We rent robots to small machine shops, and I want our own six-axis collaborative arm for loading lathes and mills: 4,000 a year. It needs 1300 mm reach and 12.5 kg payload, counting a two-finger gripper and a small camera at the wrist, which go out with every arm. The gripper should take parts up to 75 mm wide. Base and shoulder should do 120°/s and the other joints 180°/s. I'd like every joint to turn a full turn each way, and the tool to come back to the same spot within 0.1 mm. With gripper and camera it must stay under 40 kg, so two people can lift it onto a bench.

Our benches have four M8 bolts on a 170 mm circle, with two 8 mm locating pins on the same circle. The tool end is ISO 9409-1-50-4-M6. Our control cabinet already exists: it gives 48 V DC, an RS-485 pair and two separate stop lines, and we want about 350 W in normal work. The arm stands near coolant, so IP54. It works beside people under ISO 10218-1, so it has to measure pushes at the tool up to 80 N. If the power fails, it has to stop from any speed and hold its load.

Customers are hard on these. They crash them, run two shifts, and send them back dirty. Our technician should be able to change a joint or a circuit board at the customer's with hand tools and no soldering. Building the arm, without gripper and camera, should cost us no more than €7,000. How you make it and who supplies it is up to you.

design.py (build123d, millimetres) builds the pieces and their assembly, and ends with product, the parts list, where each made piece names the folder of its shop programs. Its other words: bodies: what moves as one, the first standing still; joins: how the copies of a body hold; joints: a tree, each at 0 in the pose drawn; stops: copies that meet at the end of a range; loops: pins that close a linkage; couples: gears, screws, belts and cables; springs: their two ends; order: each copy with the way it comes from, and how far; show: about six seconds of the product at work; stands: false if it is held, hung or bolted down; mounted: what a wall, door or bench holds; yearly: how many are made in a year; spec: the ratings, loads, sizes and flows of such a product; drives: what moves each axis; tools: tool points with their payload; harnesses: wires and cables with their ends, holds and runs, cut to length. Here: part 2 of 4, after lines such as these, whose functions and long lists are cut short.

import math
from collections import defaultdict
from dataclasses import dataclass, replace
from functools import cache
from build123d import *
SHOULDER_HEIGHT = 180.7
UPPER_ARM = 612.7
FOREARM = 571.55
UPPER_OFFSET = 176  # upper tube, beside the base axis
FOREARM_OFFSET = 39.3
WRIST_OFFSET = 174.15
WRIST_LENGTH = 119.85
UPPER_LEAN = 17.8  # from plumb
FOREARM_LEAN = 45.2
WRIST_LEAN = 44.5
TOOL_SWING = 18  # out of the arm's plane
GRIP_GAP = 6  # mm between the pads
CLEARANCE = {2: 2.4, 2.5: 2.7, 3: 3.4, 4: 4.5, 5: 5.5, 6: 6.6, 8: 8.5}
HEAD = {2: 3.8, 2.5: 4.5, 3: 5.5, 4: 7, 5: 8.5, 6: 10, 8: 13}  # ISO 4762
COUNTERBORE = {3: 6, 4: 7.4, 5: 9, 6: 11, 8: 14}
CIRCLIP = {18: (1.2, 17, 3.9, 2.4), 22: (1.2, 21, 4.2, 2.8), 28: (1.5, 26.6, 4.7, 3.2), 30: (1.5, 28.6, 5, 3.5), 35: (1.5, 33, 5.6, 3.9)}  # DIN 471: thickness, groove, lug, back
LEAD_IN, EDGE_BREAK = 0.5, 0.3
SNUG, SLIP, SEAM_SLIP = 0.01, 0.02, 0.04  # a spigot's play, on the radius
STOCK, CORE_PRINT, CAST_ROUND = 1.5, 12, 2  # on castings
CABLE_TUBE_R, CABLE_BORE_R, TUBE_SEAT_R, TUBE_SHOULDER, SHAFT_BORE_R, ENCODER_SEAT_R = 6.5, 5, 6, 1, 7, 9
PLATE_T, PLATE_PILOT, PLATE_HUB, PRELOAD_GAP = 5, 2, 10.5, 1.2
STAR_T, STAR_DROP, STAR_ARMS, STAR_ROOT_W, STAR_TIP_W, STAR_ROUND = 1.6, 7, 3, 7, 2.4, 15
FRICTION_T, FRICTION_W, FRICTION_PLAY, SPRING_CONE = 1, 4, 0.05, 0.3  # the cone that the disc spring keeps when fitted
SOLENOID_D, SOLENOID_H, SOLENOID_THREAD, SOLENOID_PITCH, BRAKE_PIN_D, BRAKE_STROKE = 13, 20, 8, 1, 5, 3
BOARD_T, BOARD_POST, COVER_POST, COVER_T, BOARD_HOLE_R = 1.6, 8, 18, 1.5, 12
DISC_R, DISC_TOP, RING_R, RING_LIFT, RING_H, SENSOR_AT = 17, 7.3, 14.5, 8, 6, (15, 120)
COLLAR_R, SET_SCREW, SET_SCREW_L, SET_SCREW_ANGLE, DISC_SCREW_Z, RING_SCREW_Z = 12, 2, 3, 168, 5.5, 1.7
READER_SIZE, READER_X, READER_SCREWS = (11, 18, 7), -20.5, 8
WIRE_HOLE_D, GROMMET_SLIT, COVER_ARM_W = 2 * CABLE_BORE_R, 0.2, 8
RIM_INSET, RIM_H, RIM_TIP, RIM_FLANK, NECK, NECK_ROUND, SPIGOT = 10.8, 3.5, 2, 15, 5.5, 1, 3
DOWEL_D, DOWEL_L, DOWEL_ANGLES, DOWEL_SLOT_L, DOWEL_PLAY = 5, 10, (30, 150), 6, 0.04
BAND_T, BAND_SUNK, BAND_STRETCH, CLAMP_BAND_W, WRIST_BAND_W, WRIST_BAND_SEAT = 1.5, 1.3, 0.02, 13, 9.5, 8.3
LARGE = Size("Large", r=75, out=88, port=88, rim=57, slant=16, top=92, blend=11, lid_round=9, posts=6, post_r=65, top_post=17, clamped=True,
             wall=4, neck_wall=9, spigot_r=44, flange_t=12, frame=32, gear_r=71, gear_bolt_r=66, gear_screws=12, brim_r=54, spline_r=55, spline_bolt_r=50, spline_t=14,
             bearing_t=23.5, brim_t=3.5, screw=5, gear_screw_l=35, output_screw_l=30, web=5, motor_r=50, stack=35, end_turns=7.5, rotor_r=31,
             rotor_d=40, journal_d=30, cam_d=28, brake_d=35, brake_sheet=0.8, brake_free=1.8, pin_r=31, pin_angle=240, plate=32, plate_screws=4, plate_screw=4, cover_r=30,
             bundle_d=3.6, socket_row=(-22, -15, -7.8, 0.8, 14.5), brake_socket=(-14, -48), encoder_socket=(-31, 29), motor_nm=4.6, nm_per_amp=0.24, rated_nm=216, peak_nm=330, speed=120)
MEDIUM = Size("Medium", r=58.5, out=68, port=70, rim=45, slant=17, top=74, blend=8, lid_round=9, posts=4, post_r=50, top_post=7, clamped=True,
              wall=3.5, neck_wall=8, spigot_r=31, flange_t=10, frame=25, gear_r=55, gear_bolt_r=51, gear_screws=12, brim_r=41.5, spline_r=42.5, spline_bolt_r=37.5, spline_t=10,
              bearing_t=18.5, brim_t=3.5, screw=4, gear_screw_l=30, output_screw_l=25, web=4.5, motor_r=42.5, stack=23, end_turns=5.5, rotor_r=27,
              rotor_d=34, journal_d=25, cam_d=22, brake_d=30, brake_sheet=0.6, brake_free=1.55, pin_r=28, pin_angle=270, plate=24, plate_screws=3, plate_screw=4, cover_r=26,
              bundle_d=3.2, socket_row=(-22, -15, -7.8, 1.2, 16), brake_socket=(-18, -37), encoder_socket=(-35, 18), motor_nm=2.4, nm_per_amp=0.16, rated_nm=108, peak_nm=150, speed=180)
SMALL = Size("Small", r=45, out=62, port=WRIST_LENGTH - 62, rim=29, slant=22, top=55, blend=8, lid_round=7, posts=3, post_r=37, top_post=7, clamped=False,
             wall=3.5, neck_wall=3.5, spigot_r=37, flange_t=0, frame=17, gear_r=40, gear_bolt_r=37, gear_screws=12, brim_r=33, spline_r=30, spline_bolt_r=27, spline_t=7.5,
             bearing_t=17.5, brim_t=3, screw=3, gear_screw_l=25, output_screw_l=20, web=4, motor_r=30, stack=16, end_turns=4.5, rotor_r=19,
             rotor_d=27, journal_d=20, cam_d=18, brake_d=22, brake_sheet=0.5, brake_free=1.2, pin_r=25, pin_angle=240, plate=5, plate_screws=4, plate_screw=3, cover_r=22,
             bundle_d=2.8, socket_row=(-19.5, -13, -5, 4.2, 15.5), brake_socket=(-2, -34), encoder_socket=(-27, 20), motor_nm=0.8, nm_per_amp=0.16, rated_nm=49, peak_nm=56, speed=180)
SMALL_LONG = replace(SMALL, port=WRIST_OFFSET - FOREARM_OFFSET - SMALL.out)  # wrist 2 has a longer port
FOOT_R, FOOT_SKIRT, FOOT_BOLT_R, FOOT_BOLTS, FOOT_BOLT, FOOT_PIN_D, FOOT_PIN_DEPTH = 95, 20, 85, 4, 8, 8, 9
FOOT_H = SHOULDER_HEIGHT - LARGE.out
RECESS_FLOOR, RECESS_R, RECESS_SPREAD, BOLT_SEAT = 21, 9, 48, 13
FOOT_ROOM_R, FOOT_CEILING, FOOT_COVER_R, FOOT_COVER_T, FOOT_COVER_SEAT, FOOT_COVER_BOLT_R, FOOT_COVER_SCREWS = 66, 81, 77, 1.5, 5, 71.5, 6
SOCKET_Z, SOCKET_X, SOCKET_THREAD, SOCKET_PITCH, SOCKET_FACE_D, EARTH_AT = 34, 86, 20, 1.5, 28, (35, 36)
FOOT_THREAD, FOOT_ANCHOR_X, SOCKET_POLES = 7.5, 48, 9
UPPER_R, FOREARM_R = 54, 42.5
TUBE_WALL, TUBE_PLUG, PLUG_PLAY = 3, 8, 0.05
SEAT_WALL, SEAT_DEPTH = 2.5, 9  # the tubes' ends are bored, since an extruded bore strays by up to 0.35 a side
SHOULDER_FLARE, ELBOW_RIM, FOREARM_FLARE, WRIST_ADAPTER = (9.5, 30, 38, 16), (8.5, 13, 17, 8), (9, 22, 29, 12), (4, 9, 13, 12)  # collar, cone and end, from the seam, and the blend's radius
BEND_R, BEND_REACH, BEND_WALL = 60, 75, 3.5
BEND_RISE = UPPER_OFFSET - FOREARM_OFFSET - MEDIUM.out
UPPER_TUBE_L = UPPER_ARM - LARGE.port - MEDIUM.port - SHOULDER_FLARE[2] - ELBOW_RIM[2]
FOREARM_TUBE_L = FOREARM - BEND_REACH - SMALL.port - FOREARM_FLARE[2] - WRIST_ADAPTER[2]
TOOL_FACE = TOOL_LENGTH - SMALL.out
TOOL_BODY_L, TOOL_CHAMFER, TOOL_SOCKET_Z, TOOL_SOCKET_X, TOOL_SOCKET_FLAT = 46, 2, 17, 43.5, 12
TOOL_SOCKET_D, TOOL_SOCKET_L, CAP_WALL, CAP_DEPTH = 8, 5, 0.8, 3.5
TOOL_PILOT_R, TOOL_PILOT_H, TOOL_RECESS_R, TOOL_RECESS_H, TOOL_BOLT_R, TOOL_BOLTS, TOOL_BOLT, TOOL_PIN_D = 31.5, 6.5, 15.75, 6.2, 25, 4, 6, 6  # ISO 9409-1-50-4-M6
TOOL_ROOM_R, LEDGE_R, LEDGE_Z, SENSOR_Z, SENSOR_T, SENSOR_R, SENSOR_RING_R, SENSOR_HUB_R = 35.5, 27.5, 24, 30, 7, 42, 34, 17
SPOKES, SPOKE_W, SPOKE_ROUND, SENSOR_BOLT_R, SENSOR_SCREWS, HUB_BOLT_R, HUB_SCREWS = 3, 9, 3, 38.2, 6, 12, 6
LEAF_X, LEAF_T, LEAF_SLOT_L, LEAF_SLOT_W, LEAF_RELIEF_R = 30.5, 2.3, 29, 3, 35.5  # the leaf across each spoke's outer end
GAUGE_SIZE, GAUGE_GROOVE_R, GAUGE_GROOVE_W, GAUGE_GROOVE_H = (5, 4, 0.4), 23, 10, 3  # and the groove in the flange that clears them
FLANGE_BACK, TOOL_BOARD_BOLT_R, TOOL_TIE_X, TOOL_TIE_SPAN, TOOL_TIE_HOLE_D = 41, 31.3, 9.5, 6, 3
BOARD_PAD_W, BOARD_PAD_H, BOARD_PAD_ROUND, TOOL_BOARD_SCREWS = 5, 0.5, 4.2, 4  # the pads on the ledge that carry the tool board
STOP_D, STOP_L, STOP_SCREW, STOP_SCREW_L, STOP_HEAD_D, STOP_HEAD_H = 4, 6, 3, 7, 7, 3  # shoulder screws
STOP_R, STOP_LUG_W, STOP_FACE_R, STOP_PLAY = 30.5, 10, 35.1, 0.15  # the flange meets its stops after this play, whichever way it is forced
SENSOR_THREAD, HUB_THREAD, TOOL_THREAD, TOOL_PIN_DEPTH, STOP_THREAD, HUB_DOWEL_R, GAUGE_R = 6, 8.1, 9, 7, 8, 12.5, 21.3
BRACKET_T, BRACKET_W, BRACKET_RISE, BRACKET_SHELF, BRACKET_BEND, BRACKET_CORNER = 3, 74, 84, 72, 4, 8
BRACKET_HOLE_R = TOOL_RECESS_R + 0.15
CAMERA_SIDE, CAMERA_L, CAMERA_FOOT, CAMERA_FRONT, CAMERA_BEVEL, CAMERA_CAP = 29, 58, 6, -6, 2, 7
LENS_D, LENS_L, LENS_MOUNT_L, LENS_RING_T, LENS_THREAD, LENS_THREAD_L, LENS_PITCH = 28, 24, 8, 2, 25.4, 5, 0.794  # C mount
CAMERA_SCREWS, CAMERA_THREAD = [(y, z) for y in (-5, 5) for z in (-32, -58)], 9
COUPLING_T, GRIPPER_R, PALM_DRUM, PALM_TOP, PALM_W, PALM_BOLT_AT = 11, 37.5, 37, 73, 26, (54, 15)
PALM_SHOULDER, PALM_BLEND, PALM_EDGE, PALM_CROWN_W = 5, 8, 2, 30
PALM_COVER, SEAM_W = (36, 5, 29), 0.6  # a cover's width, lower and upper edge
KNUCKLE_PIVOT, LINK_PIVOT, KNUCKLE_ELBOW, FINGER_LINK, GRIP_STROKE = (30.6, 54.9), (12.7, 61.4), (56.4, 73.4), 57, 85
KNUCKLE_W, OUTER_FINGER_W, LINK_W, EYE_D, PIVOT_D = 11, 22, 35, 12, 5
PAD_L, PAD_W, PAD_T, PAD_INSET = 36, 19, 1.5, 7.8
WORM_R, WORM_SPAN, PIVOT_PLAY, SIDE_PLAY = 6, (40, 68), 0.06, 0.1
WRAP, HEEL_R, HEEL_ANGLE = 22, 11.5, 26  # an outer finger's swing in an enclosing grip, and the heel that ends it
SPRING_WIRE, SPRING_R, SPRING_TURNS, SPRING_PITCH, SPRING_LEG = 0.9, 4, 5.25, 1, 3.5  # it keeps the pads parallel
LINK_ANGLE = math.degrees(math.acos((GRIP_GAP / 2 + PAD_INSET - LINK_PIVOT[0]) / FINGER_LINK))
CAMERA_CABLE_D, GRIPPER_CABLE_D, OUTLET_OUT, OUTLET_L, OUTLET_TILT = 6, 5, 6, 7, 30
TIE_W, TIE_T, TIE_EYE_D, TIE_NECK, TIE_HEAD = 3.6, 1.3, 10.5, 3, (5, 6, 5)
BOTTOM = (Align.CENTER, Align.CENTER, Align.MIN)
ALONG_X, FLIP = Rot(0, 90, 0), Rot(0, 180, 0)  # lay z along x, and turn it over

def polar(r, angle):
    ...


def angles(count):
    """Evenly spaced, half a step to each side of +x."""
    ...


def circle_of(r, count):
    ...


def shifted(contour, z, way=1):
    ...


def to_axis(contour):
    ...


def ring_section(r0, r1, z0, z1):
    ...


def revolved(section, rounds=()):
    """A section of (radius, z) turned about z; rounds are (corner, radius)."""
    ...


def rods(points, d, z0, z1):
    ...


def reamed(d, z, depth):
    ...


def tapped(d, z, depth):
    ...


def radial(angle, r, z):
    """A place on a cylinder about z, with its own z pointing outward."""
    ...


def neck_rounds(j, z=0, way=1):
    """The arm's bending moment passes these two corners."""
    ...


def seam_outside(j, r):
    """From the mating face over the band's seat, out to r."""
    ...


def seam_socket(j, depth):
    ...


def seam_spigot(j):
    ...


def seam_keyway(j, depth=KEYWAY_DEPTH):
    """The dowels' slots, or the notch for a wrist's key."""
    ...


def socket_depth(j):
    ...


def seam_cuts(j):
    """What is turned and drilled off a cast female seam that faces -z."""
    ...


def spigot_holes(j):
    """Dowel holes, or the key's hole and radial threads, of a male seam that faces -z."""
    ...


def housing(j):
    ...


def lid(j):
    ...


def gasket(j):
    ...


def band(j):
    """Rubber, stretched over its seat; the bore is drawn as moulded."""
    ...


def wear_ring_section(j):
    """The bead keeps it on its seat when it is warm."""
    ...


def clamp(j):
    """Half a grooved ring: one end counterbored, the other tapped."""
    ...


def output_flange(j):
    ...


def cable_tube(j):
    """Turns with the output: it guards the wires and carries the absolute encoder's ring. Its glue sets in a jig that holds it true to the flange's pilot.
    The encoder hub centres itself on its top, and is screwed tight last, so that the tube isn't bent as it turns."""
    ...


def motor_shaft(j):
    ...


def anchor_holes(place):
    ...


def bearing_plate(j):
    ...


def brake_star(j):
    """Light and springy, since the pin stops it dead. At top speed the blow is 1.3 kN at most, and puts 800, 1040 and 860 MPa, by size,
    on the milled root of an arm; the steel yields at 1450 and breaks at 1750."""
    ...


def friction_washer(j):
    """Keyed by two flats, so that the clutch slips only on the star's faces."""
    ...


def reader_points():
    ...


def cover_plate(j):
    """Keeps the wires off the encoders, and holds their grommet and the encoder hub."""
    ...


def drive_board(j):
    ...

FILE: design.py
def preload_spring(j):
    """Three waves, at its working height."""
    inner, outer, sheet = j.race_r - 2.8, j.race_r - 0.2, 0.4
    rise = (PRELOAD_GAP - sheet) / 2
    edges = [Edge.make_spline([(*polar(r, a), rise + rise * math.cos(math.radians(3 * a))) for a in range(0, 360, 10)], periodic=True) for r in (inner, outer)]
    with BuildPart() as part:
        extrude(Face.make_surface_from_curves(*edges), amount=sheet, dir=(0, 0, 1))
    return part.part


def brake_spring(j):
    """A disc spring at its free height, drawn into the washer and the circlip that it presses."""
    inner, outer = j.brake_d / 2 + 0.1, j.brake_d / 2 + FRICTION_W
    return revolved([(outer, 0), (outer, j.brake_sheet), (inner, j.brake_free), (inner, j.brake_free - j.brake_sheet)])


def brake_force(j):
    """DIN 2092. It is fitted on the flat of its curve, so that tolerances and wear change little. At a friction of 0.2 the joints slip at 570, 260 and 100 N m."""
    outer, t = j.brake_d + 2 * FRICTION_W, j.brake_sheet
    ratio, cone, travel = outer / (j.brake_d + 0.2), j.brake_free - t, j.brake_free - j.brake_fitted
    k1 = (1 - 1 / ratio) ** 2 / math.pi / ((ratio + 1) / (ratio - 1) - 2 / math.log(ratio))
    return 4 * 206000 / (1 - 0.3 ** 2) / (k1 * outer ** 2) * t * travel * ((cone - travel) * (cone - travel / 2) + t ** 2)


def circlip(d):
    thickness, groove, lug, back = CIRCLIP[d]
    inner, gap, across = groove / 2, 3.6, 3.8
    with BuildPart() as part:
        with BuildSketch():
            with Locations((0, 0.2 * back)):
                Circle(inner + 0.8 * back)
            with Locations((0, -inner)):
                Rectangle(gap + 8, 2 * lug)
            Circle(inner + lug, mode=Mode.INTERSECT)
            Circle(inner, mode=Mode.SUBTRACT)
            Rectangle(gap, 2 * inner, align=(Align.CENTER, Align.MAX), mode=Mode.SUBTRACT)
            with Locations(*[(x, -math.sqrt((inner + lug - 2) ** 2 - x ** 2)) for x in (-across, across)]):
                Circle(1, mode=Mode.SUBTRACT)
        extrude(amount=thickness)
    return part.part


PLUNGER_R, PLUNGER_AT, PLUNGER_H = 3.5, 5, 9


def solenoid():
    """Tubular, on a threaded nose. Its spring pushes the pin out when the current fails."""
    guide, room, low = BRAKE_PIN_D / 2 + 0.03, PLUNGER_R + 0.05, PLUNGER_AT - BRAKE_STROKE
    return revolved(to_axis([(room, PLUNGER_AT + PLUNGER_H), (room, low), (guide, low), (guide, -PLATE_T), (SOLENOID_THREAD / 2, -PLATE_T), (SOLENOID_THREAD / 2, 0),
                             (SOLENOID_D / 2, 0), (SOLENOID_D / 2, SOLENOID_H - 0.5), (SOLENOID_D / 2 - 0.5, SOLENOID_H)]))


def brake_pin():
    """Drawn in, clear of the star."""
    r, tip = BRAKE_PIN_D / 2, BRAKE_STROKE - PLATE_T - STAR_DROP
    return revolved(to_axis([(r - 0.3, tip), (r, tip + 0.3), (r, PLUNGER_AT), (PLUNGER_R, PLUNGER_AT), (PLUNGER_R, PLUNGER_AT + PLUNGER_H)]))


DISC_SCREW, RING_SCREW = radial(SET_SCREW_ANGLE, ENCODER_SEAT_R - SNUG, DISC_SCREW_Z), radial(SET_SCREW_ANGLE, TUBE_SEAT_R - SNUG, RING_SCREW_Z)  # where their tips bear


def code_disc():
    """z = 0 is the board's top face. A set screw holds it, so that the board can come off."""
    low = PLATE_HUB + 1 - PLATE_T - BOARD_POST - BOARD_T
    with BuildPart() as part:
        add(revolved([(ENCODER_SEAT_R, low), (11, low), (11, 3), (DISC_R, 3), (DISC_R, 3.8), (COLLAR_R, 3.8), (COLLAR_R, DISC_TOP), (ENCODER_SEAT_R, DISC_TOP)]))
        add(DISC_SCREW * rods([(0, 0)], SET_SCREW, -1, COLLAR_R), mode=Mode.SUBTRACT)
    return part.part


def optical_reader():
    with BuildPart() as part:
        Box(3, 3, 1.6, align=BOTTOM)
    return part.part


def magnet_ring():
    """A collar with a set screw, and a rim that stands round the cable tube's bearing."""
    with BuildPart() as part:
        add(revolved([(TUBE_SEAT_R, 0), (COLLAR_R, 0), (COLLAR_R, 3), (RING_R, 3), (RING_R, RING_H), (11, RING_H), (11, 3.5), (TUBE_SEAT_R, 3.5)]))
        add(RING_SCREW * rods([(0, 0)], SET_SCREW, -1, COLLAR_R), mode=Mode.SUBTRACT)
    return part.part


def magnetic_reader():
    """Hangs under the cover plate, z = 0."""
    with BuildPart() as part:
        with BuildSketch():
            with Locations((READER_X, 0)):
                RectangleRounded(*READER_SIZE[:2], 1)
        extrude(amount=-READER_SIZE[2])
        add(rods(reader_points(), 2, -5.5, 0), mode=Mode.SUBTRACT)
    return part.part


def wire_grommet(j):
    """Grips the wires, so that their twist stays in the cable tube. It is slit, and goes round them once their plugs are through; z = 0 is the cover plate's underside."""
    bore, hole, lip = j.bundle_d / 2, WIRE_HOLE_D / 2, WIRE_HOLE_D / 2 + 1.5
    with BuildPart() as part:
        add(revolved([(bore, -1), (lip, -1), (lip, 0), (hole, 0), (hole, COVER_T), (lip, COVER_T), (lip, COVER_T + 1), (hole, COVER_T + 2), (bore, COVER_T + 2)]))
        Box(2 * lip, GROMMET_SLIT, 2 * lip, align=(Align.MAX, Align.CENTER, Align.CENTER), mode=Mode.SUBTRACT)
    return part.part


# ================================================================ fasteners
@cache
def cap_screw(d, length):
    """ISO 4762."""
    r, c = HEAD[d] / 2, 0.1 * d
    with BuildPart() as part:
        add(revolved(to_axis([(d / 2 - 1.2 * c, -length), (d / 2, 1.2 * c - length), (d / 2, 0), (r, 0), (r, d - c), (r - c, d)])))
        with BuildSketch(Plane.XY.offset(d)):
            RegularPolygon(0.4 * d, 6, major_radius=False)
        extrude(amount=-0.55 * d, mode=Mode.SUBTRACT)
    return part.part


def set_screw(d, length):
    """ISO 4026."""
    with BuildPart() as part:
        add(revolved(to_axis([(d / 4, -length), (d / 2, d / 4 - length), (d / 2, -0.1 * d), (0.4 * d, 0)])))
        with BuildSketch():
            RegularPolygon(0.225 * d, 6, major_radius=False)
        extrude(amount=-0.6 * d, mode=Mode.SUBTRACT)
    return part.part


def shoulder_screw():
    """Its shoulder seats at z = 0."""
    r, top, c = STOP_SCREW / 2, STOP_L + STOP_HEAD_H, EDGE_BREAK
    with BuildPart() as part:
        add(revolved(to_axis([(r - c, -STOP_SCREW_L), (r, c - STOP_SCREW_L), (r, 0), (STOP_D / 2, 0), (STOP_D / 2, STOP_L), (STOP_HEAD_D / 2, STOP_L), (STOP_HEAD_D / 2, top - c), (STOP_HEAD_D / 2 - c, top)])))
        with BuildSketch(Plane.XY.offset(top)):
            RegularPolygon(1, 6, major_radius=False)
        extrude(amount=-STOP_HEAD_H / 2, mode=Mode.SUBTRACT)
    return part.part


def dowel(d, length):
    """ISO 2338."""
    c = 0.1 * d
    return revolved(to_axis([(d / 2 - c, 0), (d / 2, c), (d / 2, length - c), (d / 2 - c, length)]))


POST_STUD = 6


def standoff(length):
    with BuildPart() as part:
        with BuildSketch():
            RegularPolygon(2.75, 6, major_radius=False, rotation=30)
        extrude(amount=length)
        add(rods([(0, 0)], 3, -POST_STUD, 0))
        add(rods([(0, 0)], 3, length - POST_STUD, length), mode=Mode.SUBTRACT)
    return part.part


# ================================================================ foot
def foot_outside():
    collar = FOOT_H - CLAMP_BAND_W / 2 - 1
    return [(FOOT_R - LEAD_IN, 0), (FOOT_R, LEAD_IN), (FOOT_R, FOOT_SKIRT), (LARGE.r, collar), *shifted(seam_outside(LARGE, LARGE.r), FOOT_H, -1)[::-1]]


def foot_inside():
    return [(FOOT_COVER_R + 0.3, 0), (FOOT_COVER_R + 0.3, FOOT_COVER_SEAT), (FOOT_ROOM_R, FOOT_COVER_SEAT), (FOOT_ROOM_R, FOOT_CEILING - 4), (FOOT_ROOM_R - 4, FOOT_CEILING),
            *shifted(seam_socket(LARGE, FOOT_H - FOOT_CEILING), FOOT_H, -1)[::-1]]


FOOT_TOP, FOOT_ANCHOR = Pos(0, 0, FOOT_H) * FLIP, Pos(FOOT_ANCHOR_X, 0, FOOT_CEILING) * FLIP


def foot_pin_points():
    return [(0, FOOT_BOLT_R), (0, -FOOT_BOLT_R)]


def bolt_recess():
    apex = FOOT_BOLT_R - RECESS_R / math.sin(math.radians(RECESS_SPREAD))
    out, across = polar(54, RECESS_SPREAD)
    with BuildSketch() as scallop:
        Polygon((apex, 0), (apex + out, -across), (apex + out, across), align=None)
        fillet(scallop.vertices().sort_by(Axis.X)[0], RECESS_R)
    return scallop.sketch


def make_foot():
    bolts = circle_of(FOOT_BOLT_R, FOOT_BOLTS)
    with BuildPart() as part:
        add(revolved(foot_outside() + foot_inside()[::-1], neck_rounds(LARGE, FOOT_H, -1)))
        with BuildSketch(Plane.XY.offset(RECESS_FLOOR)):
            for angle in angles(FOOT_BOLTS):
                add(bolt_recess(), rotation=angle)
        extrude(amount=FOOT_H, mode=Mode.SUBTRACT)
        add(rods(bolts, CLEARANCE[FOOT_BOLT], 0, RECESS_FLOOR), mode=Mode.SUBTRACT)
        add(rods(bolts, COUNTERBORE[FOOT_BOLT], BOLT_SEAT, RECESS_FLOOR), mode=Mode.SUBTRACT)
        add(rods(foot_pin_points(), FOOT_PIN_D, 0, FOOT_PIN_DEPTH), mode=Mode.SUBTRACT)
        add(FOOT_TOP * seam_keyway(LARGE, FOOT_H - FOOT_CEILING), mode=Mode.SUBTRACT)
        add(anchor_holes(FOOT_ANCHOR), mode=Mode.SUBTRACT)
        add([Pos(p) * tapped(3, FOOT_COVER_SEAT, FOOT_THREAD) for p in circle_of(FOOT_COVER_BOLT_R, FOOT_COVER_SCREWS)], mode=Mode.SUBTRACT)
        add(Pos(EARTH_AT) * tapped(4, FOOT_CEILING, FOOT_THREAD), mode=Mode.SUBTRACT)
        add(radial(0, 0, SOCKET_Z) * rods([(0, 0)], SOCKET_THREAD, FOOT_ROOM_R - 5, SOCKET_X), mode=Mode.SUBTRACT)
        add(radial(0, 0, SOCKET_Z) * rods([(0, 0)], SOCKET_FACE_D, SOCKET_X, FOOT_R + 1), mode=Mode.SUBTRACT)
    return part.part


def make_foot_cover():
    with BuildPart() as part:
        with BuildSketch():
            Circle(FOOT_COVER_R)
            with Locations(*circle_of(FOOT_COVER_BOLT_R, FOOT_COVER_SCREWS)):
                Circle(CLEARANCE[3] / 2, mode=Mode.SUBTRACT)
        extrude(amount=FOOT_COVER_T)
    return part.part


def panel_socket(thread, tail, hexagon, barrel, length, pins):
    """A round socket that screws into a wall at z = 0."""
    with BuildPart() as part:
        with BuildSketch():
            RegularPolygon(hexagon / 2, 6, major_radius=False)
        extrude(amount=length / 4)
        Cylinder(barrel / 2, length, align=BOTTOM)
        add(rods([(0, 0)], thread, -tail, 0))
        add(rods([(0, 0)], 0.8 * barrel, length / 2, length), mode=Mode.SUBTRACT)
        add(rods(circle_of(barrel / 4, pins), barrel / 12, length / 2, length - 1))
    return part.part


# ================================================================ links
def tube_end_outside(j, tube_r, steps):
    collar, cone, end, _ = steps
    plug = tube_r - SEAT_WALL - PLUG_PLAY
    seam = seam_outside(j, j.r) if j.clamped else [(j.seat_r, 0), (j.seat_r, WRIST_BAND_W - WRIST_BAND_SEAT), (j.r, WRIST_BAND_W - WRIST_BAND_SEAT)]
    return [*seam_spigot(j), *seam, (j.r, collar), (tube_r, cone), (tube_r, end), (plug, end), (plug, end + TUBE_PLUG - LEAD_IN), (plug - LEAD_IN, end + TUBE_PLUG)]


def tube_end_inside(j, tube_r, steps):
    wide, narrow = tube_r - 2 * TUBE_WALL, j.spigot_r - (3 if j.clamped else 13)
    step = NECK + 3 if j.clamped else 0
    return [(wide, steps[2] + TUBE_PLUG), (wide, step + 3), (narrow, step), (narrow, LEAD_IN - j.spigot), (narrow + LEAD_IN, -j.spigot)]


def tube_end_blend(tube_r, steps):
    return [((tube_r, steps[1]), steps[3])]


def tube_end(j, tube_r, steps):
    """A turned end that is welded into a link's tube. Its mating face, z = 0, its spigot and its holes are cut after welding."""
    with BuildPart() as part:
        add(revolved(tube_end_outside(j, tube_r, steps) + tube_end_inside(j, tube_r, steps), neck_rounds(j) + tube_end_blend(tube_r, steps)))
        add(spigot_holes(j), mode=Mode.SUBTRACT)
    return part.part


def plug_seat(r):
    """From a tube's end inward: lead-in, bored seat, and a slope down to the extruded bore."""
    seat = r - SEAT_WALL
    return [(seat + EDGE_BREAK, 0), (seat, EDGE_BREAK), (seat, SEAT_DEPTH), (r - TUBE_WALL, SEAT_DEPTH + 2)]


def link_tube(r, length):
    return revolved([(r, 0), *plug_seat(r), *shifted(plug_seat(r), length, -1)[::-1], (r, length)])


BEND_SEAMS = (Pos(0, 0, BEND_RISE) * Rot(0, 180, 0), Pos(BEND_REACH, 0, 0) * Rot(0, -90, 0))  # to the elbow joint and to the forearm; z points inward


def bend_sweep(r, past):
    """A round section along the quarter turn, to so far past both mating faces."""
    with BuildPart() as body:
        with BuildLine(Plane.XZ):
            FilletPolyline((0, BEND_RISE + past), (0, 0), (BEND_REACH + past, 0), radius=BEND_R - 1)
        with BuildSketch(Plane.XY.offset(BEND_RISE + past)):
            Circle(r)
        sweep()
    return body.part


def bend_skin():
    with BuildPart() as skin:
        add(bend_sweep(MEDIUM.port_r, STOCK))
        add([seam * revolved(ring_section(MEDIUM.tip_r + STOCK, MEDIUM.r + 1, -2 * STOCK, NECK - STOCK)) for seam in BEND_SEAMS], mode=Mode.SUBTRACT)
    return skin.part


def bend_room():
    with BuildPart() as room:
        add(bend_sweep(MEDIUM.port_r - BEND_WALL, -NECK))
        add([seam * rods([(0, 0)], 2 * MEDIUM.r, 0, NECK + MEDIUM.neck_wall) for seam in BEND_SEAMS], mode=Mode.SUBTRACT)
        add([seam * rods([(0, 0)], 2 * (MEDIUM.spigot_r - STOCK), -CORE_PRINT, NECK + MEDIUM.neck_wall + 1) for seam in BEND_SEAMS])
    return room.part


def make_elbow_bend():
    with BuildPart() as part:
        add(bend_skin())
        add(bend_room(), mode=Mode.SUBTRACT)
        add([seam * cut for seam in BEND_SEAMS for cut in seam_cuts(MEDIUM)], mode=Mode.SUBTRACT)
    return part.part


# ================================================================ tool unit
def tool_housing_outside():
    return [*seam_outside(SMALL, SMALL.r), (SMALL.r, TOOL_BODY_L - TOOL_CHAMFER), (SMALL.r - TOOL_CHAMFER, TOOL_BODY_L)]


def tool_housing_inside():
    return [*seam_socket(SMALL, socket_depth(SMALL)), (TOOL_ROOM_R, socket_depth(SMALL)), (TOOL_ROOM_R, LEDGE_Z), (LEDGE_R, LEDGE_Z), (LEDGE_R, SENSOR_Z - 1),
            (LEAF_RELIEF_R, SENSOR_Z - 1), (LEAF_RELIEF_R, SENSOR_Z), (SENSOR_R, SENSOR_Z), (SENSOR_R, TOOL_BODY_L - 0.8), (SENSOR_R + 0.3, TOOL_BODY_L)]


def tool_board_points():
    return circle_of(TOOL_BOARD_BOLT_R, TOOL_BOARD_SCREWS)


def ledge_relief():
    """Leaves a pad at each screw, so that the tracks and vias on the board's underside stand clear of the metal."""
    with BuildSketch() as relief:
        Circle(TOOL_ROOM_R - EDGE_BREAK)
        with PolarLocations(TOOL_ROOM_R, TOOL_BOARD_SCREWS, angles(TOOL_BOARD_SCREWS)[0]):
            SlotCenterToCenter(2 * (TOOL_ROOM_R - TOOL_BOARD_BOLT_R), BOARD_PAD_W, mode=Mode.SUBTRACT)
        offset(amount=-BOARD_PAD_ROUND)
        offset(amount=BOARD_PAD_ROUND)
    return relief.sketch


def make_tool_housing():
    with BuildPart() as part:
        add(revolved(tool_housing_outside() + tool_housing_inside()[::-1]))
        add(seam_cuts(SMALL)[1:], mode=Mode.SUBTRACT)
        add([Pos(p) * tapped(3, SENSOR_Z, -SENSOR_THREAD) for p in circle_of(SENSOR_BOLT_R, SENSOR_SCREWS)], mode=Mode.SUBTRACT)
        extrude(Pos(0, 0, LEDGE_Z) * ledge_relief(), amount=BOARD_PAD_H, mode=Mode.SUBTRACT)
        add(rods(tool_board_points(), 2.5, LEDGE_Z, SENSOR_Z), mode=Mode.SUBTRACT)
        add(rods(stop_points(), STOP_HEAD_D + 1, LEDGE_Z, SENSOR_Z), mode=Mode.SUBTRACT)
        add(radial(180, 0, TOOL_SOCKET_Z) * rods([(0, 0)], 8, TOOL_ROOM_R - 2, TOOL_SOCKET_X), mode=Mode.SUBTRACT)  # M8 x 0.5, for the M8 socket
        with Locations((-TOOL_SOCKET_X, 0, TOOL_SOCKET_Z)):  # the flat that it seals on
            Box(SMALL.r, SMALL.r, TOOL_SOCKET_FLAT, align=(Align.MAX, Align.CENTER, Align.CENTER), mode=Mode.SUBTRACT)
    return part.part


def socket_cap():
    """Pushed over the tool socket while that is not used; z = 0 is the socket's mouth."""
    bore, r = TOOL_SOCKET_D / 2 - SLIP, TOOL_SOCKET_D / 2 + CAP_WALL
    return revolved(to_axis([(bore, 0), (bore, -CAP_DEPTH), (r, -CAP_DEPTH), (r, CAP_WALL)]), [((r, CAP_WALL), CAP_WALL)])


def sensor_windows():
    with BuildSketch() as windows:
        Circle(SENSOR_RING_R)
        Circle(SENSOR_HUB_R, mode=Mode.SUBTRACT)
        with PolarLocations(SENSOR_R / 2, SPOKES):
            Rectangle(SENSOR_R, SPOKE_W, mode=Mode.SUBTRACT)
        with PolarLocations(SENSOR_R, SPOKES, angles(SPOKES)[0]):  # lugs for the stop screws
            SlotCenterToCenter(2 * (SENSOR_R - STOP_R), STOP_LUG_W, mode=Mode.SUBTRACT)
        with PolarLocations(LEAF_X, SPOKES):
            Rectangle(SENSOR_R, SENSOR_R, align=(Align.MIN, Align.CENTER), mode=Mode.SUBTRACT)
        offset(amount=-SPOKE_ROUND)
        offset(amount=SPOKE_ROUND)
    return windows.sketch


def leaf_slot_places():
    return [Rot(0, 0, k * 360 / SPOKES) * Pos(LEAF_X + LEAF_T + LEAF_SLOT_W / 2, 0) * Rot(0, 0, 90) for k in range(SPOKES)]


def stop_points():
    return circle_of(STOP_R, SPOKES)


def hub_dowel_points():
    """The dowels carry wrist 3's torque. The first centres the flange on the sensor, and the second stands in a radial slot."""
    return [(HUB_DOWEL_R, 0), (-HUB_DOWEL_R, 0)]


def hub_dowel_slot():
    with BuildSketch() as slot:
        with Locations(hub_dowel_points()[1]):
            SlotOverall(DOWEL_SLOT_L, DOWEL_D + SLIP)
    return slot.sketch


STOP_FACE, STOP_SEAT = SENSOR_Z + SENSOR_T + STOP_PLAY, SENSOR_T + 2 * STOP_PLAY - STOP_L  # on the flange, and in the sensor


def make_sensor_body():
    """Each spoke ends in a leaf, which lets it stretch and tilt, so it bends most at the hub, where the gauges lie. 100 N along the tool
    gives them 55 microstrain, and a housing 1 K warmer reads as under 1 N. The stops take over from 2700 N or 48 N m."""
    with BuildPart() as part:
        Cylinder(SENSOR_R - SEAM_SLIP, SENSOR_T, align=BOTTOM)
        chamfer(part.edges().filter_by(GeomType.CIRCLE), LEAD_IN)
        extrude(sensor_windows(), amount=SENSOR_T, mode=Mode.SUBTRACT)
        with BuildSketch():
            with Locations(*leaf_slot_places()):
                SlotOverall(LEAF_SLOT_L, LEAF_SLOT_W)
        extrude(amount=SENSOR_T, mode=Mode.SUBTRACT)
        add(rods(circle_of(SENSOR_BOLT_R, SENSOR_SCREWS), CLEARANCE[3], 0, SENSOR_T), mode=Mode.SUBTRACT)
        add(rods(circle_of(HUB_BOLT_R, HUB_SCREWS), CLEARANCE[4], 0, SENSOR_T), mode=Mode.SUBTRACT)
        add(rods(hub_dowel_points()[:1], DOWEL_D, 0, SENSOR_T), mode=Mode.SUBTRACT)
        extrude(hub_dowel_slot(), amount=SENSOR_T, mode=Mode.SUBTRACT)
        add(rods(stop_points(), STOP_D + 2 * STOP_PLAY, 0, SENSOR_T), mode=Mode.SUBTRACT)
        add(rods(stop_points(), STOP_HEAD_D + 1, 0, STOP_SEAT), mode=Mode.SUBTRACT)
    return part.part


TOOL_SEAL_CORD, TOOL_SEAL_Z = 1.5, 43.2

def tool_flange_outside():
    rim, front, root, pilot = SENSOR_R - 0.3, TOOL_FACE - TOOL_PILOT_H, SENSOR_R - 1.25, TOOL_PILOT_R - 0.01
    return [(SENSOR_HUB_R, SENSOR_Z + SENSOR_T), (SENSOR_HUB_R + 1, STOP_FACE), (STOP_FACE_R, STOP_FACE), (STOP_FACE_R, FLANGE_BACK), (rim, FLANGE_BACK),
            (rim, TOOL_SEAL_Z - 1), (root, TOOL_SEAL_Z - 1), (root, TOOL_SEAL_Z + 1), (rim, TOOL_SEAL_Z + 1),
            (rim, front - 1.5), (rim - 1.5, front), (pilot, front), (pilot, TOOL_FACE - LEAD_IN), (pilot - LEAD_IN, TOOL_FACE)]


def tool_flange_inside():
    return [(TOOL_RECESS_R + LEAD_IN, TOOL_FACE), (TOOL_RECESS_R, TOOL_FACE - LEAD_IN), (TOOL_RECESS_R, TOOL_FACE - TOOL_RECESS_H)]


def make_tool_flange():
    """ISO 9409-1-50-4-M6."""
    with BuildPart() as part:
        add(revolved(to_axis(tool_flange_outside() + tool_flange_inside())))
        add(revolved(ring_section(GAUGE_GROOVE_R - GAUGE_GROOVE_W / 2, GAUGE_GROOVE_R + GAUGE_GROOVE_W / 2, STOP_FACE, STOP_FACE + GAUGE_GROOVE_H)), mode=Mode.SUBTRACT)
        add([Pos(p) * tapped(TOOL_BOLT, TOOL_FACE, -TOOL_THREAD) for p in circle_of(TOOL_BOLT_R, TOOL_BOLTS)], mode=Mode.SUBTRACT)
        add(Pos(-TOOL_BOLT_R, 0) * reamed(TOOL_PIN_D, TOOL_FACE, -TOOL_PIN_DEPTH), mode=Mode.SUBTRACT)
        add([Pos(p) * tapped(4, SENSOR_Z + SENSOR_T, HUB_THREAD) for p in circle_of(HUB_BOLT_R, HUB_SCREWS)], mode=Mode.SUBTRACT)
        add([Pos(p) * reamed(DOWEL_D - 0.02, SENSOR_Z + SENSOR_T, DOWEL_L / 2 + 1) for p in hub_dowel_points()], mode=Mode.SUBTRACT)
        add([Pos(p) * tapped(STOP_SCREW, STOP_FACE, STOP_THREAD) for p in stop_points()], mode=Mode.SUBTRACT)
    return part.part


TOOL_BOARD_HOLE_R = 6


def make_tool_board():
    with BuildPart() as part:
        with BuildSketch():
            Circle(TOOL_ROOM_R - 0.7)
            Circle(TOOL_BOARD_HOLE_R, mode=Mode.SUBTRACT)
            with Locations(*tool_board_points()):
                Circle(CLEARANCE[2.5] / 2, mode=Mode.SUBTRACT)
            with Locations((TOOL_TIE_X, 0)), GridLocations(0, TOOL_TIE_SPAN, 1, 2):  # for the tie that holds the arm's wires
                Circle(TOOL_TIE_HOLE_D / 2, mode=Mode.SUBTRACT)
        extrude(amount=BOARD_T)
    return part.part


def strain_gauge():
    with BuildPart() as part:
        Box(*GAUGE_SIZE, align=BOTTOM)
    return part.part


# ================================================================ camera and gripper
def make_camera_bracket():
    """A plate under the gripper's coupling, bent back over the wrist as a shelf."""
    top, back = BRACKET_RISE + BRACKET_T, BRACKET_T - BRACKET_SHELF
    with BuildPart() as part:
        with BuildSketch(Plane.XZ) as side:
            Polygon((0, 0), (BRACKET_RISE, 0), (BRACKET_RISE, back), (top, back), (top, BRACKET_T), (0, BRACKET_T), align=None)
            fillet(side.vertices().sort_by_distance((BRACKET_RISE, 0))[0], BRACKET_BEND)
            fillet(side.vertices().sort_by_distance((top, BRACKET_T))[0], BRACKET_BEND + BRACKET_T)
        extrude(amount=BRACKET_W / 2, both=True)
        fillet(part.edges().filter_by(Axis.X).group_by(Axis.Z)[0], BRACKET_CORNER)
        Cylinder(BRACKET_W / 2, BRACKET_T, align=BOTTOM)
        Hole(BRACKET_HOLE_R, 2 * BRACKET_T)
        add(rods([*circle_of(TOOL_BOLT_R, TOOL_BOLTS), (-TOOL_BOLT_R, 0)], CLEARANCE[TOOL_BOLT], 0, BRACKET_T), mode=Mode.SUBTRACT)
        with BuildSketch(Plane.YZ.offset(BRACKET_RISE)):
            with Locations(*CAMERA_SCREWS):
                Circle(CLEARANCE[4] / 2)
        extrude(amount=BRACKET_T, mode=Mode.SUBTRACT)
    return part.part


CAMERA_X = BRACKET_RISE + BRACKET_T + CAMERA_FOOT + CAMERA_SIDE / 2
CAMERA_BACK, CAMERA_SOCKET_L, CAMERA_PLUG_L, PLUG_THREAD_L, LENS_SEAT = CAMERA_FRONT - CAMERA_L, 16, 37, 8, CAMERA_FRONT + LENS_MOUNT_L


def camera():
    with BuildPart() as part:
        with Locations((CAMERA_X, 0, CAMERA_BACK)):
            Box(CAMERA_SIDE, CAMERA_SIDE, CAMERA_L, align=BOTTOM)
        chamfer(part.edges(), CAMERA_BEVEL)
        with BuildSketch(*[Plane((CAMERA_X, 0, z)) for z in (CAMERA_BACK + CAMERA_CAP, CAMERA_FRONT - CAMERA_CAP)]) as seam:  # of the two end caps
            Rectangle(CAMERA_SIDE - SEAM_W, CAMERA_SIDE - SEAM_W)
            chamfer(seam.vertices(), CAMERA_BEVEL)
            add(Circle(CAMERA_SIDE, mode=Mode.PRIVATE) - seam.sketch_local, mode=Mode.REPLACE)
        extrude(amount=SEAM_W / 2, both=True, mode=Mode.SUBTRACT)
        with BuildSketch(Plane.YZ.offset(BRACKET_RISE + BRACKET_T)):  # mounting block
            with Locations((0, CAMERA_BACK + 20)):
                RectangleRounded(22, 35, 2)
        extrude(amount=CAMERA_FOOT + 1)
        add(rods([(CAMERA_X, 0)], CAMERA_SIDE - 1, CAMERA_FRONT - CAMERA_BEVEL, LENS_SEAT))
        add(rods([(CAMERA_X, 0)], LENS_THREAD, LENS_SEAT - LENS_THREAD_L, LENS_SEAT), mode=Mode.SUBTRACT)
        add(rods([(CAMERA_X, 0)], 15, CAMERA_BACK - 5, CAMERA_BACK))
        add(rods([(CAMERA_X, 0)], 12, CAMERA_BACK - CAMERA_SOCKET_L, CAMERA_BACK))
        add(rods([(CAMERA_X - 8.5, -8.5)], 7, CAMERA_BACK - 6, CAMERA_BACK))  # its second socket, capped
        with BuildSketch(Plane.YZ.offset(BRACKET_RISE + BRACKET_T)):
            with Locations(*CAMERA_SCREWS):
                Circle(2)
        extrude(amount=CAMERA_THREAD, mode=Mode.SUBTRACT)
    return part.part


def camera_lens():
    """Its shoulder is z = 0. Iris ring and focus ring each have a locking screw."""
    r = LENS_D / 2
    with BuildPart() as part:
        add(revolved(to_axis([(LENS_THREAD / 2, -LENS_THREAD_L), (LENS_THREAD / 2, 0), (r, 0), (r, LENS_L - 1), (r - 1, LENS_L), (r - 2.5, LENS_L), (7, LENS_L - 3)])))
        add([revolved(ring_section(r - SEAM_W, r, z, z + 1)) for z in (2, 9, 17)], mode=Mode.SUBTRACT)
        add([radial(235, r - 1, z) * rods([(0, 0)], 3, 0, 3.5) for z in (6, 13.5)])
    return part.part


def camera_plug():
    """M12, moulded: coupling nut, grip and bend relief."""
    return revolved(to_axis([(6, PLUG_THREAD_L), (6, 0), (7.5, 0), (7.5, 11), (6, 11), (6, 13), (7, 13), (7, 22), (6, 24), (6, 32), (5, 33), (4.5, CAMERA_PLUG_L)]))


def palm_points():
    return [(x * PALM_BOLT_AT[0] / 2, y * PALM_BOLT_AT[1] / 2) for x in (-1, 1) for y in (-1, 1)]


COUPLING_SEAT, PALM_SEAT = 4.5, 8
OUTLET = Pos(0, -GRIPPER_R - OUTLET_OUT, COUPLING_T / 2) * Rot(0, 180 - OUTLET_TILT, 0)


def gripper_coupling():
    bolts = circle_of(TOOL_BOLT_R, TOOL_BOLTS)
    with BuildPart() as part:
        add(revolved(to_axis([(TOOL_RECESS_R - 0.5, -BRACKET_T - 3), (TOOL_RECESS_R - SLIP, -BRACKET_T - 2.5), (TOOL_RECESS_R - SLIP, 0), (GRIPPER_R, 0),
                              (GRIPPER_R, COUPLING_T - LEAD_IN), (GRIPPER_R - LEAD_IN, COUPLING_T)])))
        add(rods(bolts, CLEARANCE[TOOL_BOLT], 0, COUPLING_T), mode=Mode.SUBTRACT)
        add(rods(bolts, COUNTERBORE[TOOL_BOLT], COUPLING_SEAT, COUPLING_T), mode=Mode.SUBTRACT)
        add(rods([(-TOOL_BOLT_R, 0)], TOOL_PIN_D, 0, 5.5), mode=Mode.SUBTRACT)
        add(rods(palm_points(), 5, 1, COUPLING_T), mode=Mode.SUBTRACT)
        with BuildSketch(Plane(OUTLET)):  # angled cable outlet
            SlotCenterPoint((0, OUTLET_OUT / 2), (0, 0), GRIPPER_CABLE_D + 4)
        extrude(amount=OUTLET_L / 2, both=True)
    return part.part


def plates(outline, x0, x1, edge=0):
    """A sketch in y and z, from x0 to x1 on both sides of the gripper's middle; edge rounds the outer faces."""
    with BuildPart() as body:
        extrude(Plane.YZ.offset(x0) * outline, amount=x1 - x0, dir=(1, 0, 0))
        if edge:
            fillet(body.edges().group_by(Axis.X)[-1], edge)
        mirror(about=Plane.YZ)
    return body.part


def bars(points, width):
    with BuildSketch() as sketch:
        for a, b in zip(points, points[1:]):
            SlotCenterPoint((Vector(a) + Vector(b)) / 2, b, width)
    return sketch.sketch


def eyes(points, d):
    with BuildSketch() as sketch:
        with Locations(*points):
            Circle(d / 2)
    return sketch.sketch


def both_sides(point):
    return [point, (-point[0], point[1])]


def far_end(pivot, share=1):
    y, z = polar(FINGER_LINK * share, LINK_ANGLE)
    return pivot[0] + y, pivot[1] + z


FORK, FINGER_PIVOT, PAD_PIVOT = KNUCKLE_W / 2 + SIDE_PLAY, far_end(KNUCKLE_PIVOT), far_end(LINK_PIVOT)
OUTER_FINGER_L = math.dist(KNUCKLE_ELBOW, FINGER_PIVOT)
OUTER_FINGER_ANGLE = math.degrees(math.atan2(FINGER_PIVOT[1] - KNUCKLE_ELBOW[1], FINGER_PIVOT[0] - KNUCKLE_ELBOW[0]))
SPRING_FLOOR = FORK - (SPRING_TURNS + 1) * SPRING_PITCH - 0.2
SPRING_LEGS = [tuple(Vector(KNUCKLE_ELBOW) + Vector(polar(SPRING_R, OUTER_FINGER_ANGLE + turn)))[:2] for turn in (90, 0)]  # in the knuckle, and in the outer finger
PALM_SCREWS = [radial(a + side * 20, GRIPPER_R - 2.2, z) for a in (0, 180) for side in (-1, 1) for z in (PALM_COVER[1] + 5, PALM_COVER[2] - 5)]
GRIPPER_PINS = {"Knuckle pin": (PALM_W, [KNUCKLE_PIVOT]), "Finger pin": (OUTER_FINGER_W, [KNUCKLE_ELBOW, FINGER_PIVOT]), "Link pin": (LINK_W, [LINK_PIVOT, PAD_PIVOT])}
PAD_Z, PAD_SCREW_L = PAD_PIVOT[1] + 8, 3
PAD_SCREWS = [radial(90, GRIP_GAP / 2 + PAD_T + PAD_SCREW_L, PAD_Z + z) for z in (11, 27)]


def sector(centre, r, first, last):
    with BuildSketch() as sketch:
        with Locations(centre):
            Circle(r)
            Polygon((0, 0), polar(2 * r, first), polar(2 * r, last), align=None, mode=Mode.INTERSECT)
    return sketch.sketch


def gripper_screw_hole():
    return revolved(to_axis([(1, -PAD_SCREW_L), (1, 0), (2.3, 0), (2.3, 6)]))


def palm_head():
    """Seen along the pivots: it runs from the drum's width over the knuckles' pivots to a flat crown."""
    half = [(GRIPPER_R + 1, 0), (GRIPPER_R + 1, KNUCKLE_PIVOT[1] + 5), (PALM_CROWN_W / 2, PALM_TOP)]
    with BuildSketch() as head:
        Polygon(*half, *[(-y, z) for y, z in half[::-1]], align=None)
        fillet(head.vertices().sort_by(Axis.Y)[2:], 8)
    return head.sketch


def gripper_palm():
    """A drum with a cover on either side; its round shoulders blend into the forked head."""
    width, low, high = PALM_COVER
    with BuildPart() as head:
        add(plates(palm_head(), 0, PALM_W / 2, PALM_EDGE))
        with BuildSketch(Plane.XZ):
            with Locations((0, PALM_DRUM)):
                Rectangle(PALM_W + 2 * PALM_BLEND, 2 * PALM_BLEND)
            with Locations(*both_sides((PALM_W / 2 + PALM_BLEND, PALM_DRUM + PALM_BLEND))):
                Circle(PALM_BLEND, mode=Mode.SUBTRACT)
        extrude(amount=GRIPPER_R + 1, both=True)
        Cylinder(GRIPPER_R - 0.3, PALM_TOP, align=BOTTOM, mode=Mode.INTERSECT)
    with BuildPart() as seams:
        with BuildSketch(Plane.YZ), Locations((0, (low + high) / 2)):
            RectangleRounded(width, high - low, 5)
            RectangleRounded(width - 2 * SEAM_W, high - low - 2 * SEAM_W, 5 - SEAM_W, mode=Mode.SUBTRACT)
        extrude(amount=GRIPPER_R + 1, both=True)
        Cylinder(GRIPPER_R - SEAM_W, PALM_TOP, align=BOTTOM, mode=Mode.SUBTRACT)
    with BuildPart() as part:
        add(revolved(to_axis([(GRIPPER_R - LEAD_IN, 0), (GRIPPER_R, LEAD_IN), (GRIPPER_R, PALM_DRUM)]), [((GRIPPER_R, PALM_DRUM), PALM_SHOULDER)]))
        add(head.part.split(Plane.XY.offset(high)))
        add(seams.part, mode=Mode.SUBTRACT)
        with BuildSketch(mode=Mode.PRIVATE) as slots:  # for the knuckles and their worm wheels
            add(eyes(both_sides(KNUCKLE_PIVOT), 2 * (KNUCKLE_PIVOT[0] - WORM_R) + 1))
            split(bisect_by=Plane.ZX.offset(PALM_DRUM - 2))
        add(plates(slots.sketch, 0, FORK), mode=Mode.SUBTRACT)
        add(rods([(0, 0)], 2 * WORM_R + PIVOT_PLAY, WORM_SPAN[0] - 0.05, WORM_SPAN[1] + 0.05), mode=Mode.SUBTRACT)
        add(plates(eyes(both_sides(KNUCKLE_PIVOT) + both_sides(LINK_PIVOT), PIVOT_D + PIVOT_PLAY), 0, PALM_W / 2), mode=Mode.SUBTRACT)
        add(rods(palm_points(), CLEARANCE[5], 0, PALM_SEAT), mode=Mode.SUBTRACT)
        add(rods(palm_points(), COUNTERBORE[5], PALM_SEAT, PALM_TOP), mode=Mode.SUBTRACT)
        add([seat * gripper_screw_hole() for seat in PALM_SCREWS], mode=Mode.SUBTRACT)
        add(radial(252, GRIPPER_R - 1, PALM_DRUM - 2) * revolved(ring_section(0, 1.8, 0, 1.6), [((1.8, 1.6), 0.6)]))  # status lamp
    return part.part


def gripper_worm():
    return rods([(0, 0)], 2 * WORM_R, *WORM_SPAN)


def heel(r, swing=0):
    first = OUTER_FINGER_ANGLE - (HEEL_ANGLE + WRAP) / 2
    return sector(KNUCKLE_ELBOW, r, first, first + HEEL_ANGLE + swing)


def gripper_knuckle():
    """A worm wheel's sector and its crank, whose heel stops the outer finger both ways."""
    with BuildPart() as part:
        add(plates(bars([KNUCKLE_PIVOT, KNUCKLE_ELBOW], EYE_D), 0, KNUCKLE_W / 2, 0.8))
        add(plates(sector(KNUCKLE_PIVOT, KNUCKLE_PIVOT[0] - WORM_R - 0.1, 172, 224), 0, 4))
        add(plates(heel(HEEL_R), 0, KNUCKLE_W / 2 - 1))
        add(plates(eyes([KNUCKLE_PIVOT], PIVOT_D), 0, FORK), mode=Mode.SUBTRACT)
        add(plates(eyes([KNUCKLE_ELBOW], PIVOT_D + PIVOT_PLAY), 0, FORK), mode=Mode.SUBTRACT)
        add(Plane.YZ * rods([KNUCKLE_ELBOW], 2 * SPRING_R + SPRING_WIRE + 0.6, SPRING_FLOOR, FORK), mode=Mode.SUBTRACT)
        add(Plane.YZ * rods(SPRING_LEGS[:1], SPRING_WIRE, SPRING_FLOOR - SPRING_LEG, FORK), mode=Mode.SUBTRACT)
    return part.part


def gripper_outer_finger():
    """Forked at both ends, with a crowned back."""
    length, root, tip = OUTER_FINGER_L, EYE_D / 2 + 0.5, EYE_D / 2 - 0.5
    with BuildSketch() as side:
        with BuildLine():
            ThreePointArc((0, -root), (-root, 0), (0, root))
            Line((0, root), (length, tip))
            ThreePointArc((length, tip), (length + tip, 0), (length, -tip))
            Spline((length, -tip), (0.4 * length, -root - 1), (0, -root), tangents=[(-1, 0), (-1, 0)])
        make_face()
    place = Pos(KNUCKLE_ELBOW) * Rot(0, 0, OUTER_FINGER_ANGLE)
    with BuildSketch() as forks:
        Rectangle(EYE_D + 1, 2 * EYE_D)
        with Locations((length, 0)):
            Circle(EYE_D / 2)
            Polygon((0, 0), (0, EYE_D), (-1.5 * EYE_D, EYE_D), (-EYE_D / 2, 0), align=None)
    with BuildPart() as part:
        add(plates(place * side.sketch, 0, OUTER_FINGER_W / 2, 1.5))
        add(plates(place * forks.sketch, 0, FORK), mode=Mode.SUBTRACT)
        add(plates(heel(HEEL_R + 0.3, WRAP), 0, FORK), mode=Mode.SUBTRACT)
        add(plates(eyes([KNUCKLE_ELBOW, FINGER_PIVOT], PIVOT_D), 0, OUTER_FINGER_W), mode=Mode.SUBTRACT)
        add(Plane.YZ * rods(SPRING_LEGS[1:], SPRING_WIRE, FORK, FORK + SPRING_LEG), mode=Mode.SUBTRACT)
    return part.part


def gripper_spring():
    """A torsion spring that winds tighter as the finger curls. Its legs run along the pin."""
    low, coil = SPRING_FLOOR + 0.6, SPRING_TURNS * SPRING_PITCH
    turns = Plane.YZ * Pos(*KNUCKLE_ELBOW, low) * Rot(0, 0, OUTER_FINGER_ANGLE + 90) * Helix(SPRING_PITCH, coil, SPRING_R, lefthand=True)
    with BuildPart() as part:
        with BuildSketch(Plane(turns @ 0, z_dir=turns % 0)):
            Circle(SPRING_WIRE / 2 - SLIP)
        sweep(path=turns, is_frenet=True)
        add(Plane.YZ * rods(SPRING_LEGS[:1], SPRING_WIRE, SPRING_FLOOR - SPRING_LEG, low + 0.5))
        add(Plane.YZ * rods(SPRING_LEGS[1:], SPRING_WIRE, low + coil - 0.5, FORK + SPRING_LEG))
    return part.part


def gripper_link():
    """Two cheeks that straddle the palm, and the bridge between them."""
    inner = PALM_W / 2 + SIDE_PLAY
    with BuildPart() as part:
        add(plates(bars([LINK_PIVOT, PAD_PIVOT], EYE_D - 1), inner, LINK_W / 2, 1.2))
        add(plates(bars([far_end(LINK_PIVOT, 0.42), far_end(LINK_PIVOT, 0.7)], 6), 0, inner))
        add(plates(eyes([PAD_PIVOT], EYE_D - 2), FORK, inner))
        add(plates(eyes([LINK_PIVOT, PAD_PIVOT], PIVOT_D), 0, LINK_W), mode=Mode.SUBTRACT)
    return part.part


def gripper_finger():
    face = GRIP_GAP / 2 + PAD_T
    with BuildSketch() as blade:
        Polygon((face, PAD_Z), (face + 11, PAD_Z), (face + 6, PAD_Z + 7), (face + 5, PAD_Z + PAD_L), (face, PAD_Z + PAD_L), align=None)
        fillet(blade.vertices().sort_by_distance((face + 5, PAD_Z + PAD_L))[0], 3)
    with BuildPart() as part:
        add(plates(bars([FINGER_PIVOT, PAD_PIVOT, (PAD_PIVOT[0], PAD_Z)], EYE_D - 2), 0, KNUCKLE_W / 2))
        add(plates(blade.sketch, 0, PAD_W / 2))
        add(plates(eyes([PAD_PIVOT, FINGER_PIVOT], PIVOT_D + PIVOT_PLAY), 0, PAD_W), mode=Mode.SUBTRACT)
        add([seat * gripper_screw_hole() for seat in PAD_SCREWS], mode=Mode.SUBTRACT)
    return part.part


def gripper_pad():
    with BuildPart() as part:
        with Locations((0, (GRIP_GAP + PAD_T) / 2, PAD_Z)):
            Box(PAD_W, PAD_T, PAD_L, align=BOTTOM)
    return part.part


@dataclass(frozen=True)
class Tie:
    """Two loops with their head between them: one round a limb of radius r, and an eye, at +x, round the cables."""
    r: float
    turn: float  # of the cables, from the limb's axis
    heads: tuple = ()  # angles from the eye, where further straps are joined on
    bulge: tuple = ()  # angle and height, where it rides over a blend

    eye = property(lambda t: Pos(t.r + TIE_NECK + TIE_EYE_D / 2, 0, 0) * Rot(t.turn, 0, 0))


def tie_outline(t, r):
    with BuildSketch() as outline:
        Circle(r)
        if t.bulge:
            angle, apex = t.bulge[0], r * (1 + t.bulge[1] / t.r)
            spread = math.degrees(math.acos(r / apex))
            Polygon((0, 0), polar(r, angle - spread), polar(apex, angle), polar(r, angle + spread), align=None)
            fillet(outline.vertices().sort_by_distance((0, 0))[-1], r / 2)
    return outline.sketch


def cable_tie(t):
    with BuildPart() as part:
        extrude(tie_outline(t, t.r + TIE_T) - tie_outline(t, t.r - SLIP), amount=TIE_W / 2, both=True)
        add(t.eye * rods([(0, 0)], TIE_EYE_D + 2 * TIE_T, -TIE_W / 2, TIE_W / 2))
        with Locations(Pos(t.r + 0.5, 0) * Rot(t.turn, 0, 0), *[Rot(0, 0, a) * Pos(t.r + 0.5, 0) for a in t.heads]):
            Box(*TIE_HEAD, align=(Align.MIN, Align.CENTER, Align.CENTER))
        add(t.eye * rods([(0, 0)], TIE_EYE_D, -TIE_W, TIE_W), mode=Mode.SUBTRACT)
    return part.part


# ================================================================ the made pieces
def make_large_housing():
    return housing(LARGE)


def make_large_lid():
    return lid(LARGE)


def make_large_gasket():
    return gasket(LARGE)


def make_large_band():
    return band(LARGE)


def make_large_output_flange():
    return output_flange(LARGE)


def make_large_cable_tube():
    return cable_tube(LARGE)


def make_large_motor_shaft():
    return motor_shaft(LARGE)


def make_large_bearing_plate():
    return bearing_plate(LARGE)


def make_large_brake_star():
    return brake_star(LARGE)


def make_large_friction_washer():
    return friction_washer(LARGE)


def make_large_cover_plate():
    return cover_plate(LARGE)


def make_large_drive_board():
    return drive_board(LARGE)


def make_large_wear_ring():
    return revolved(wear_ring_section(LARGE))


def make_large_clamp():
    return clamp(LARGE)


def make_medium_housing():
    return housing(MEDIUM)


def make_medium_lid():
    return lid(MEDIUM)


def make_medium_gasket():
    return gasket(MEDIUM)


def make_medium_band():
    return band(MEDIUM)


def make_medium_output_flange():
    return output_flange(MEDIUM)


def make_medium_cable_tube():
    return cable_tube(MEDIUM)


def make_medium_motor_shaft():
    return motor_shaft(MEDIUM)


def make_medium_bearing_plate():
    return bearing_plate(MEDIUM)


def make_medium_brake_star():
    return brake_star(MEDIUM)


def make_medium_friction_washer():
    return friction_washer(MEDIUM)


def make_medium_cover_plate():
    return cover_plate(MEDIUM)


def make_medium_drive_board():
    return drive_board(MEDIUM)


def make_medium_wear_ring():
    return revolved(wear_ring_section(MEDIUM))


def make_medium_clamp():
    return clamp(MEDIUM)


def make_small_housing():
    return housing(SMALL)


def make_small_lid():
    return lid(SMALL)


def make_small_gasket():
    return gasket(SMALL)


def make_small_band():
    return band(SMALL)


def make_small_output_flange():
    return output_flange(SMALL)


def make_small_cable_tube():
    return cable_tube(SMALL)


def make_small_motor_shaft():
    return motor_shaft(SMALL)


def make_small_bearing_plate():
    return bearing_plate(SMALL)


def make_small_brake_star():
    return brake_star(SMALL)


def make_small_friction_washer():
    return friction_washer(SMALL)


def make_small_cover_plate():
    return cover_plate(SMALL)


def make_small_drive_board():
    return drive_board(SMALL)


def make_small_wear_ring():
    return revolved(wear_ring_section(SMALL))


def make_long_wrist_housing():
    return housing(SMALL_LONG)


def make_upper_tube():
    return link_tube(UPPER_R, UPPER_TUBE_L)


def make_forearm_tube():
    return link_tube(FOREARM_R, FOREARM_TUBE_L)


def make_shoulder_flare():
    return tube_end(LARGE, UPPER_R, SHOULDER_FLARE)


def make_elbow_rim():
    return tube_end(MEDIUM, UPPER_R, ELBOW_RIM)


def make_forearm_flare():
    return tube_end(MEDIUM, FOREARM_R, FOREARM_FLARE)


def make_wrist_adapter():
    return tube_end(SMALL, FOREARM_R, WRIST_ADAPTER)


# ================================================================ where the links stand
def frame(origin, z, x):
    return Location(Plane(origin=origin, z_dir=z, x_dir=x))


def leaning(angle):
    return Vector(math.sin(math.radians(angle)), 0, math.cos(math.radians(angle)))


def point(place, x=0, y=0, z=0):
    return list((place * Pos(x, y, z)).position)


def way(place, x=0, y=0, z=0):
    return list(((place * Pos(x, y, z)).position - place.position).normalized())


AWAY, UP = Vector(0, 1, 0), Vector(0, 0, 1)
ALONG_UPPER, ALONG_FOREARM, ALONG_WRIST = leaning(UPPER_LEAN), -leaning(FOREARM_LEAN), leaning(-WRIST_LEAN)
ALONG_TOOL = AWAY * math.sin(math.radians(TOOL_SWING)) - leaning(90 - WRIST_LEAN) * math.cos(math.radians(TOOL_SWING))
BASE = frame(UP * SHOULDER_HEIGHT, UP, -AWAY)
SHOULDER = frame(BASE.position - AWAY * UPPER_OFFSET, -AWAY, ALONG_UPPER)
ELBOW = frame(SHOULDER.position + ALONG_UPPER * UPPER_ARM, -AWAY, -ALONG_UPPER)
BEND = frame(ELBOW.position + AWAY * (UPPER_OFFSET - FOREARM_OFFSET), -AWAY, ALONG_FOREARM)
WRIST_1 = frame(BEND.position + ALONG_FOREARM * FOREARM, AWAY, -ALONG_FOREARM)
WRIST_2 = frame(WRIST_1.position - AWAY * (WRIST_OFFSET - FOREARM_OFFSET), -ALONG_WRIST, AWAY)
WRIST_3 = frame(WRIST_2.position + ALONG_WRIST * WRIST_LENGTH, -ALONG_TOOL, -ALONG_WRIST)
TOOL = frame(WRIST_3.position + ALONG_TOOL * SMALL.out, ALONG_TOOL, UP - ALONG_TOOL * ALONG_TOOL.Z)
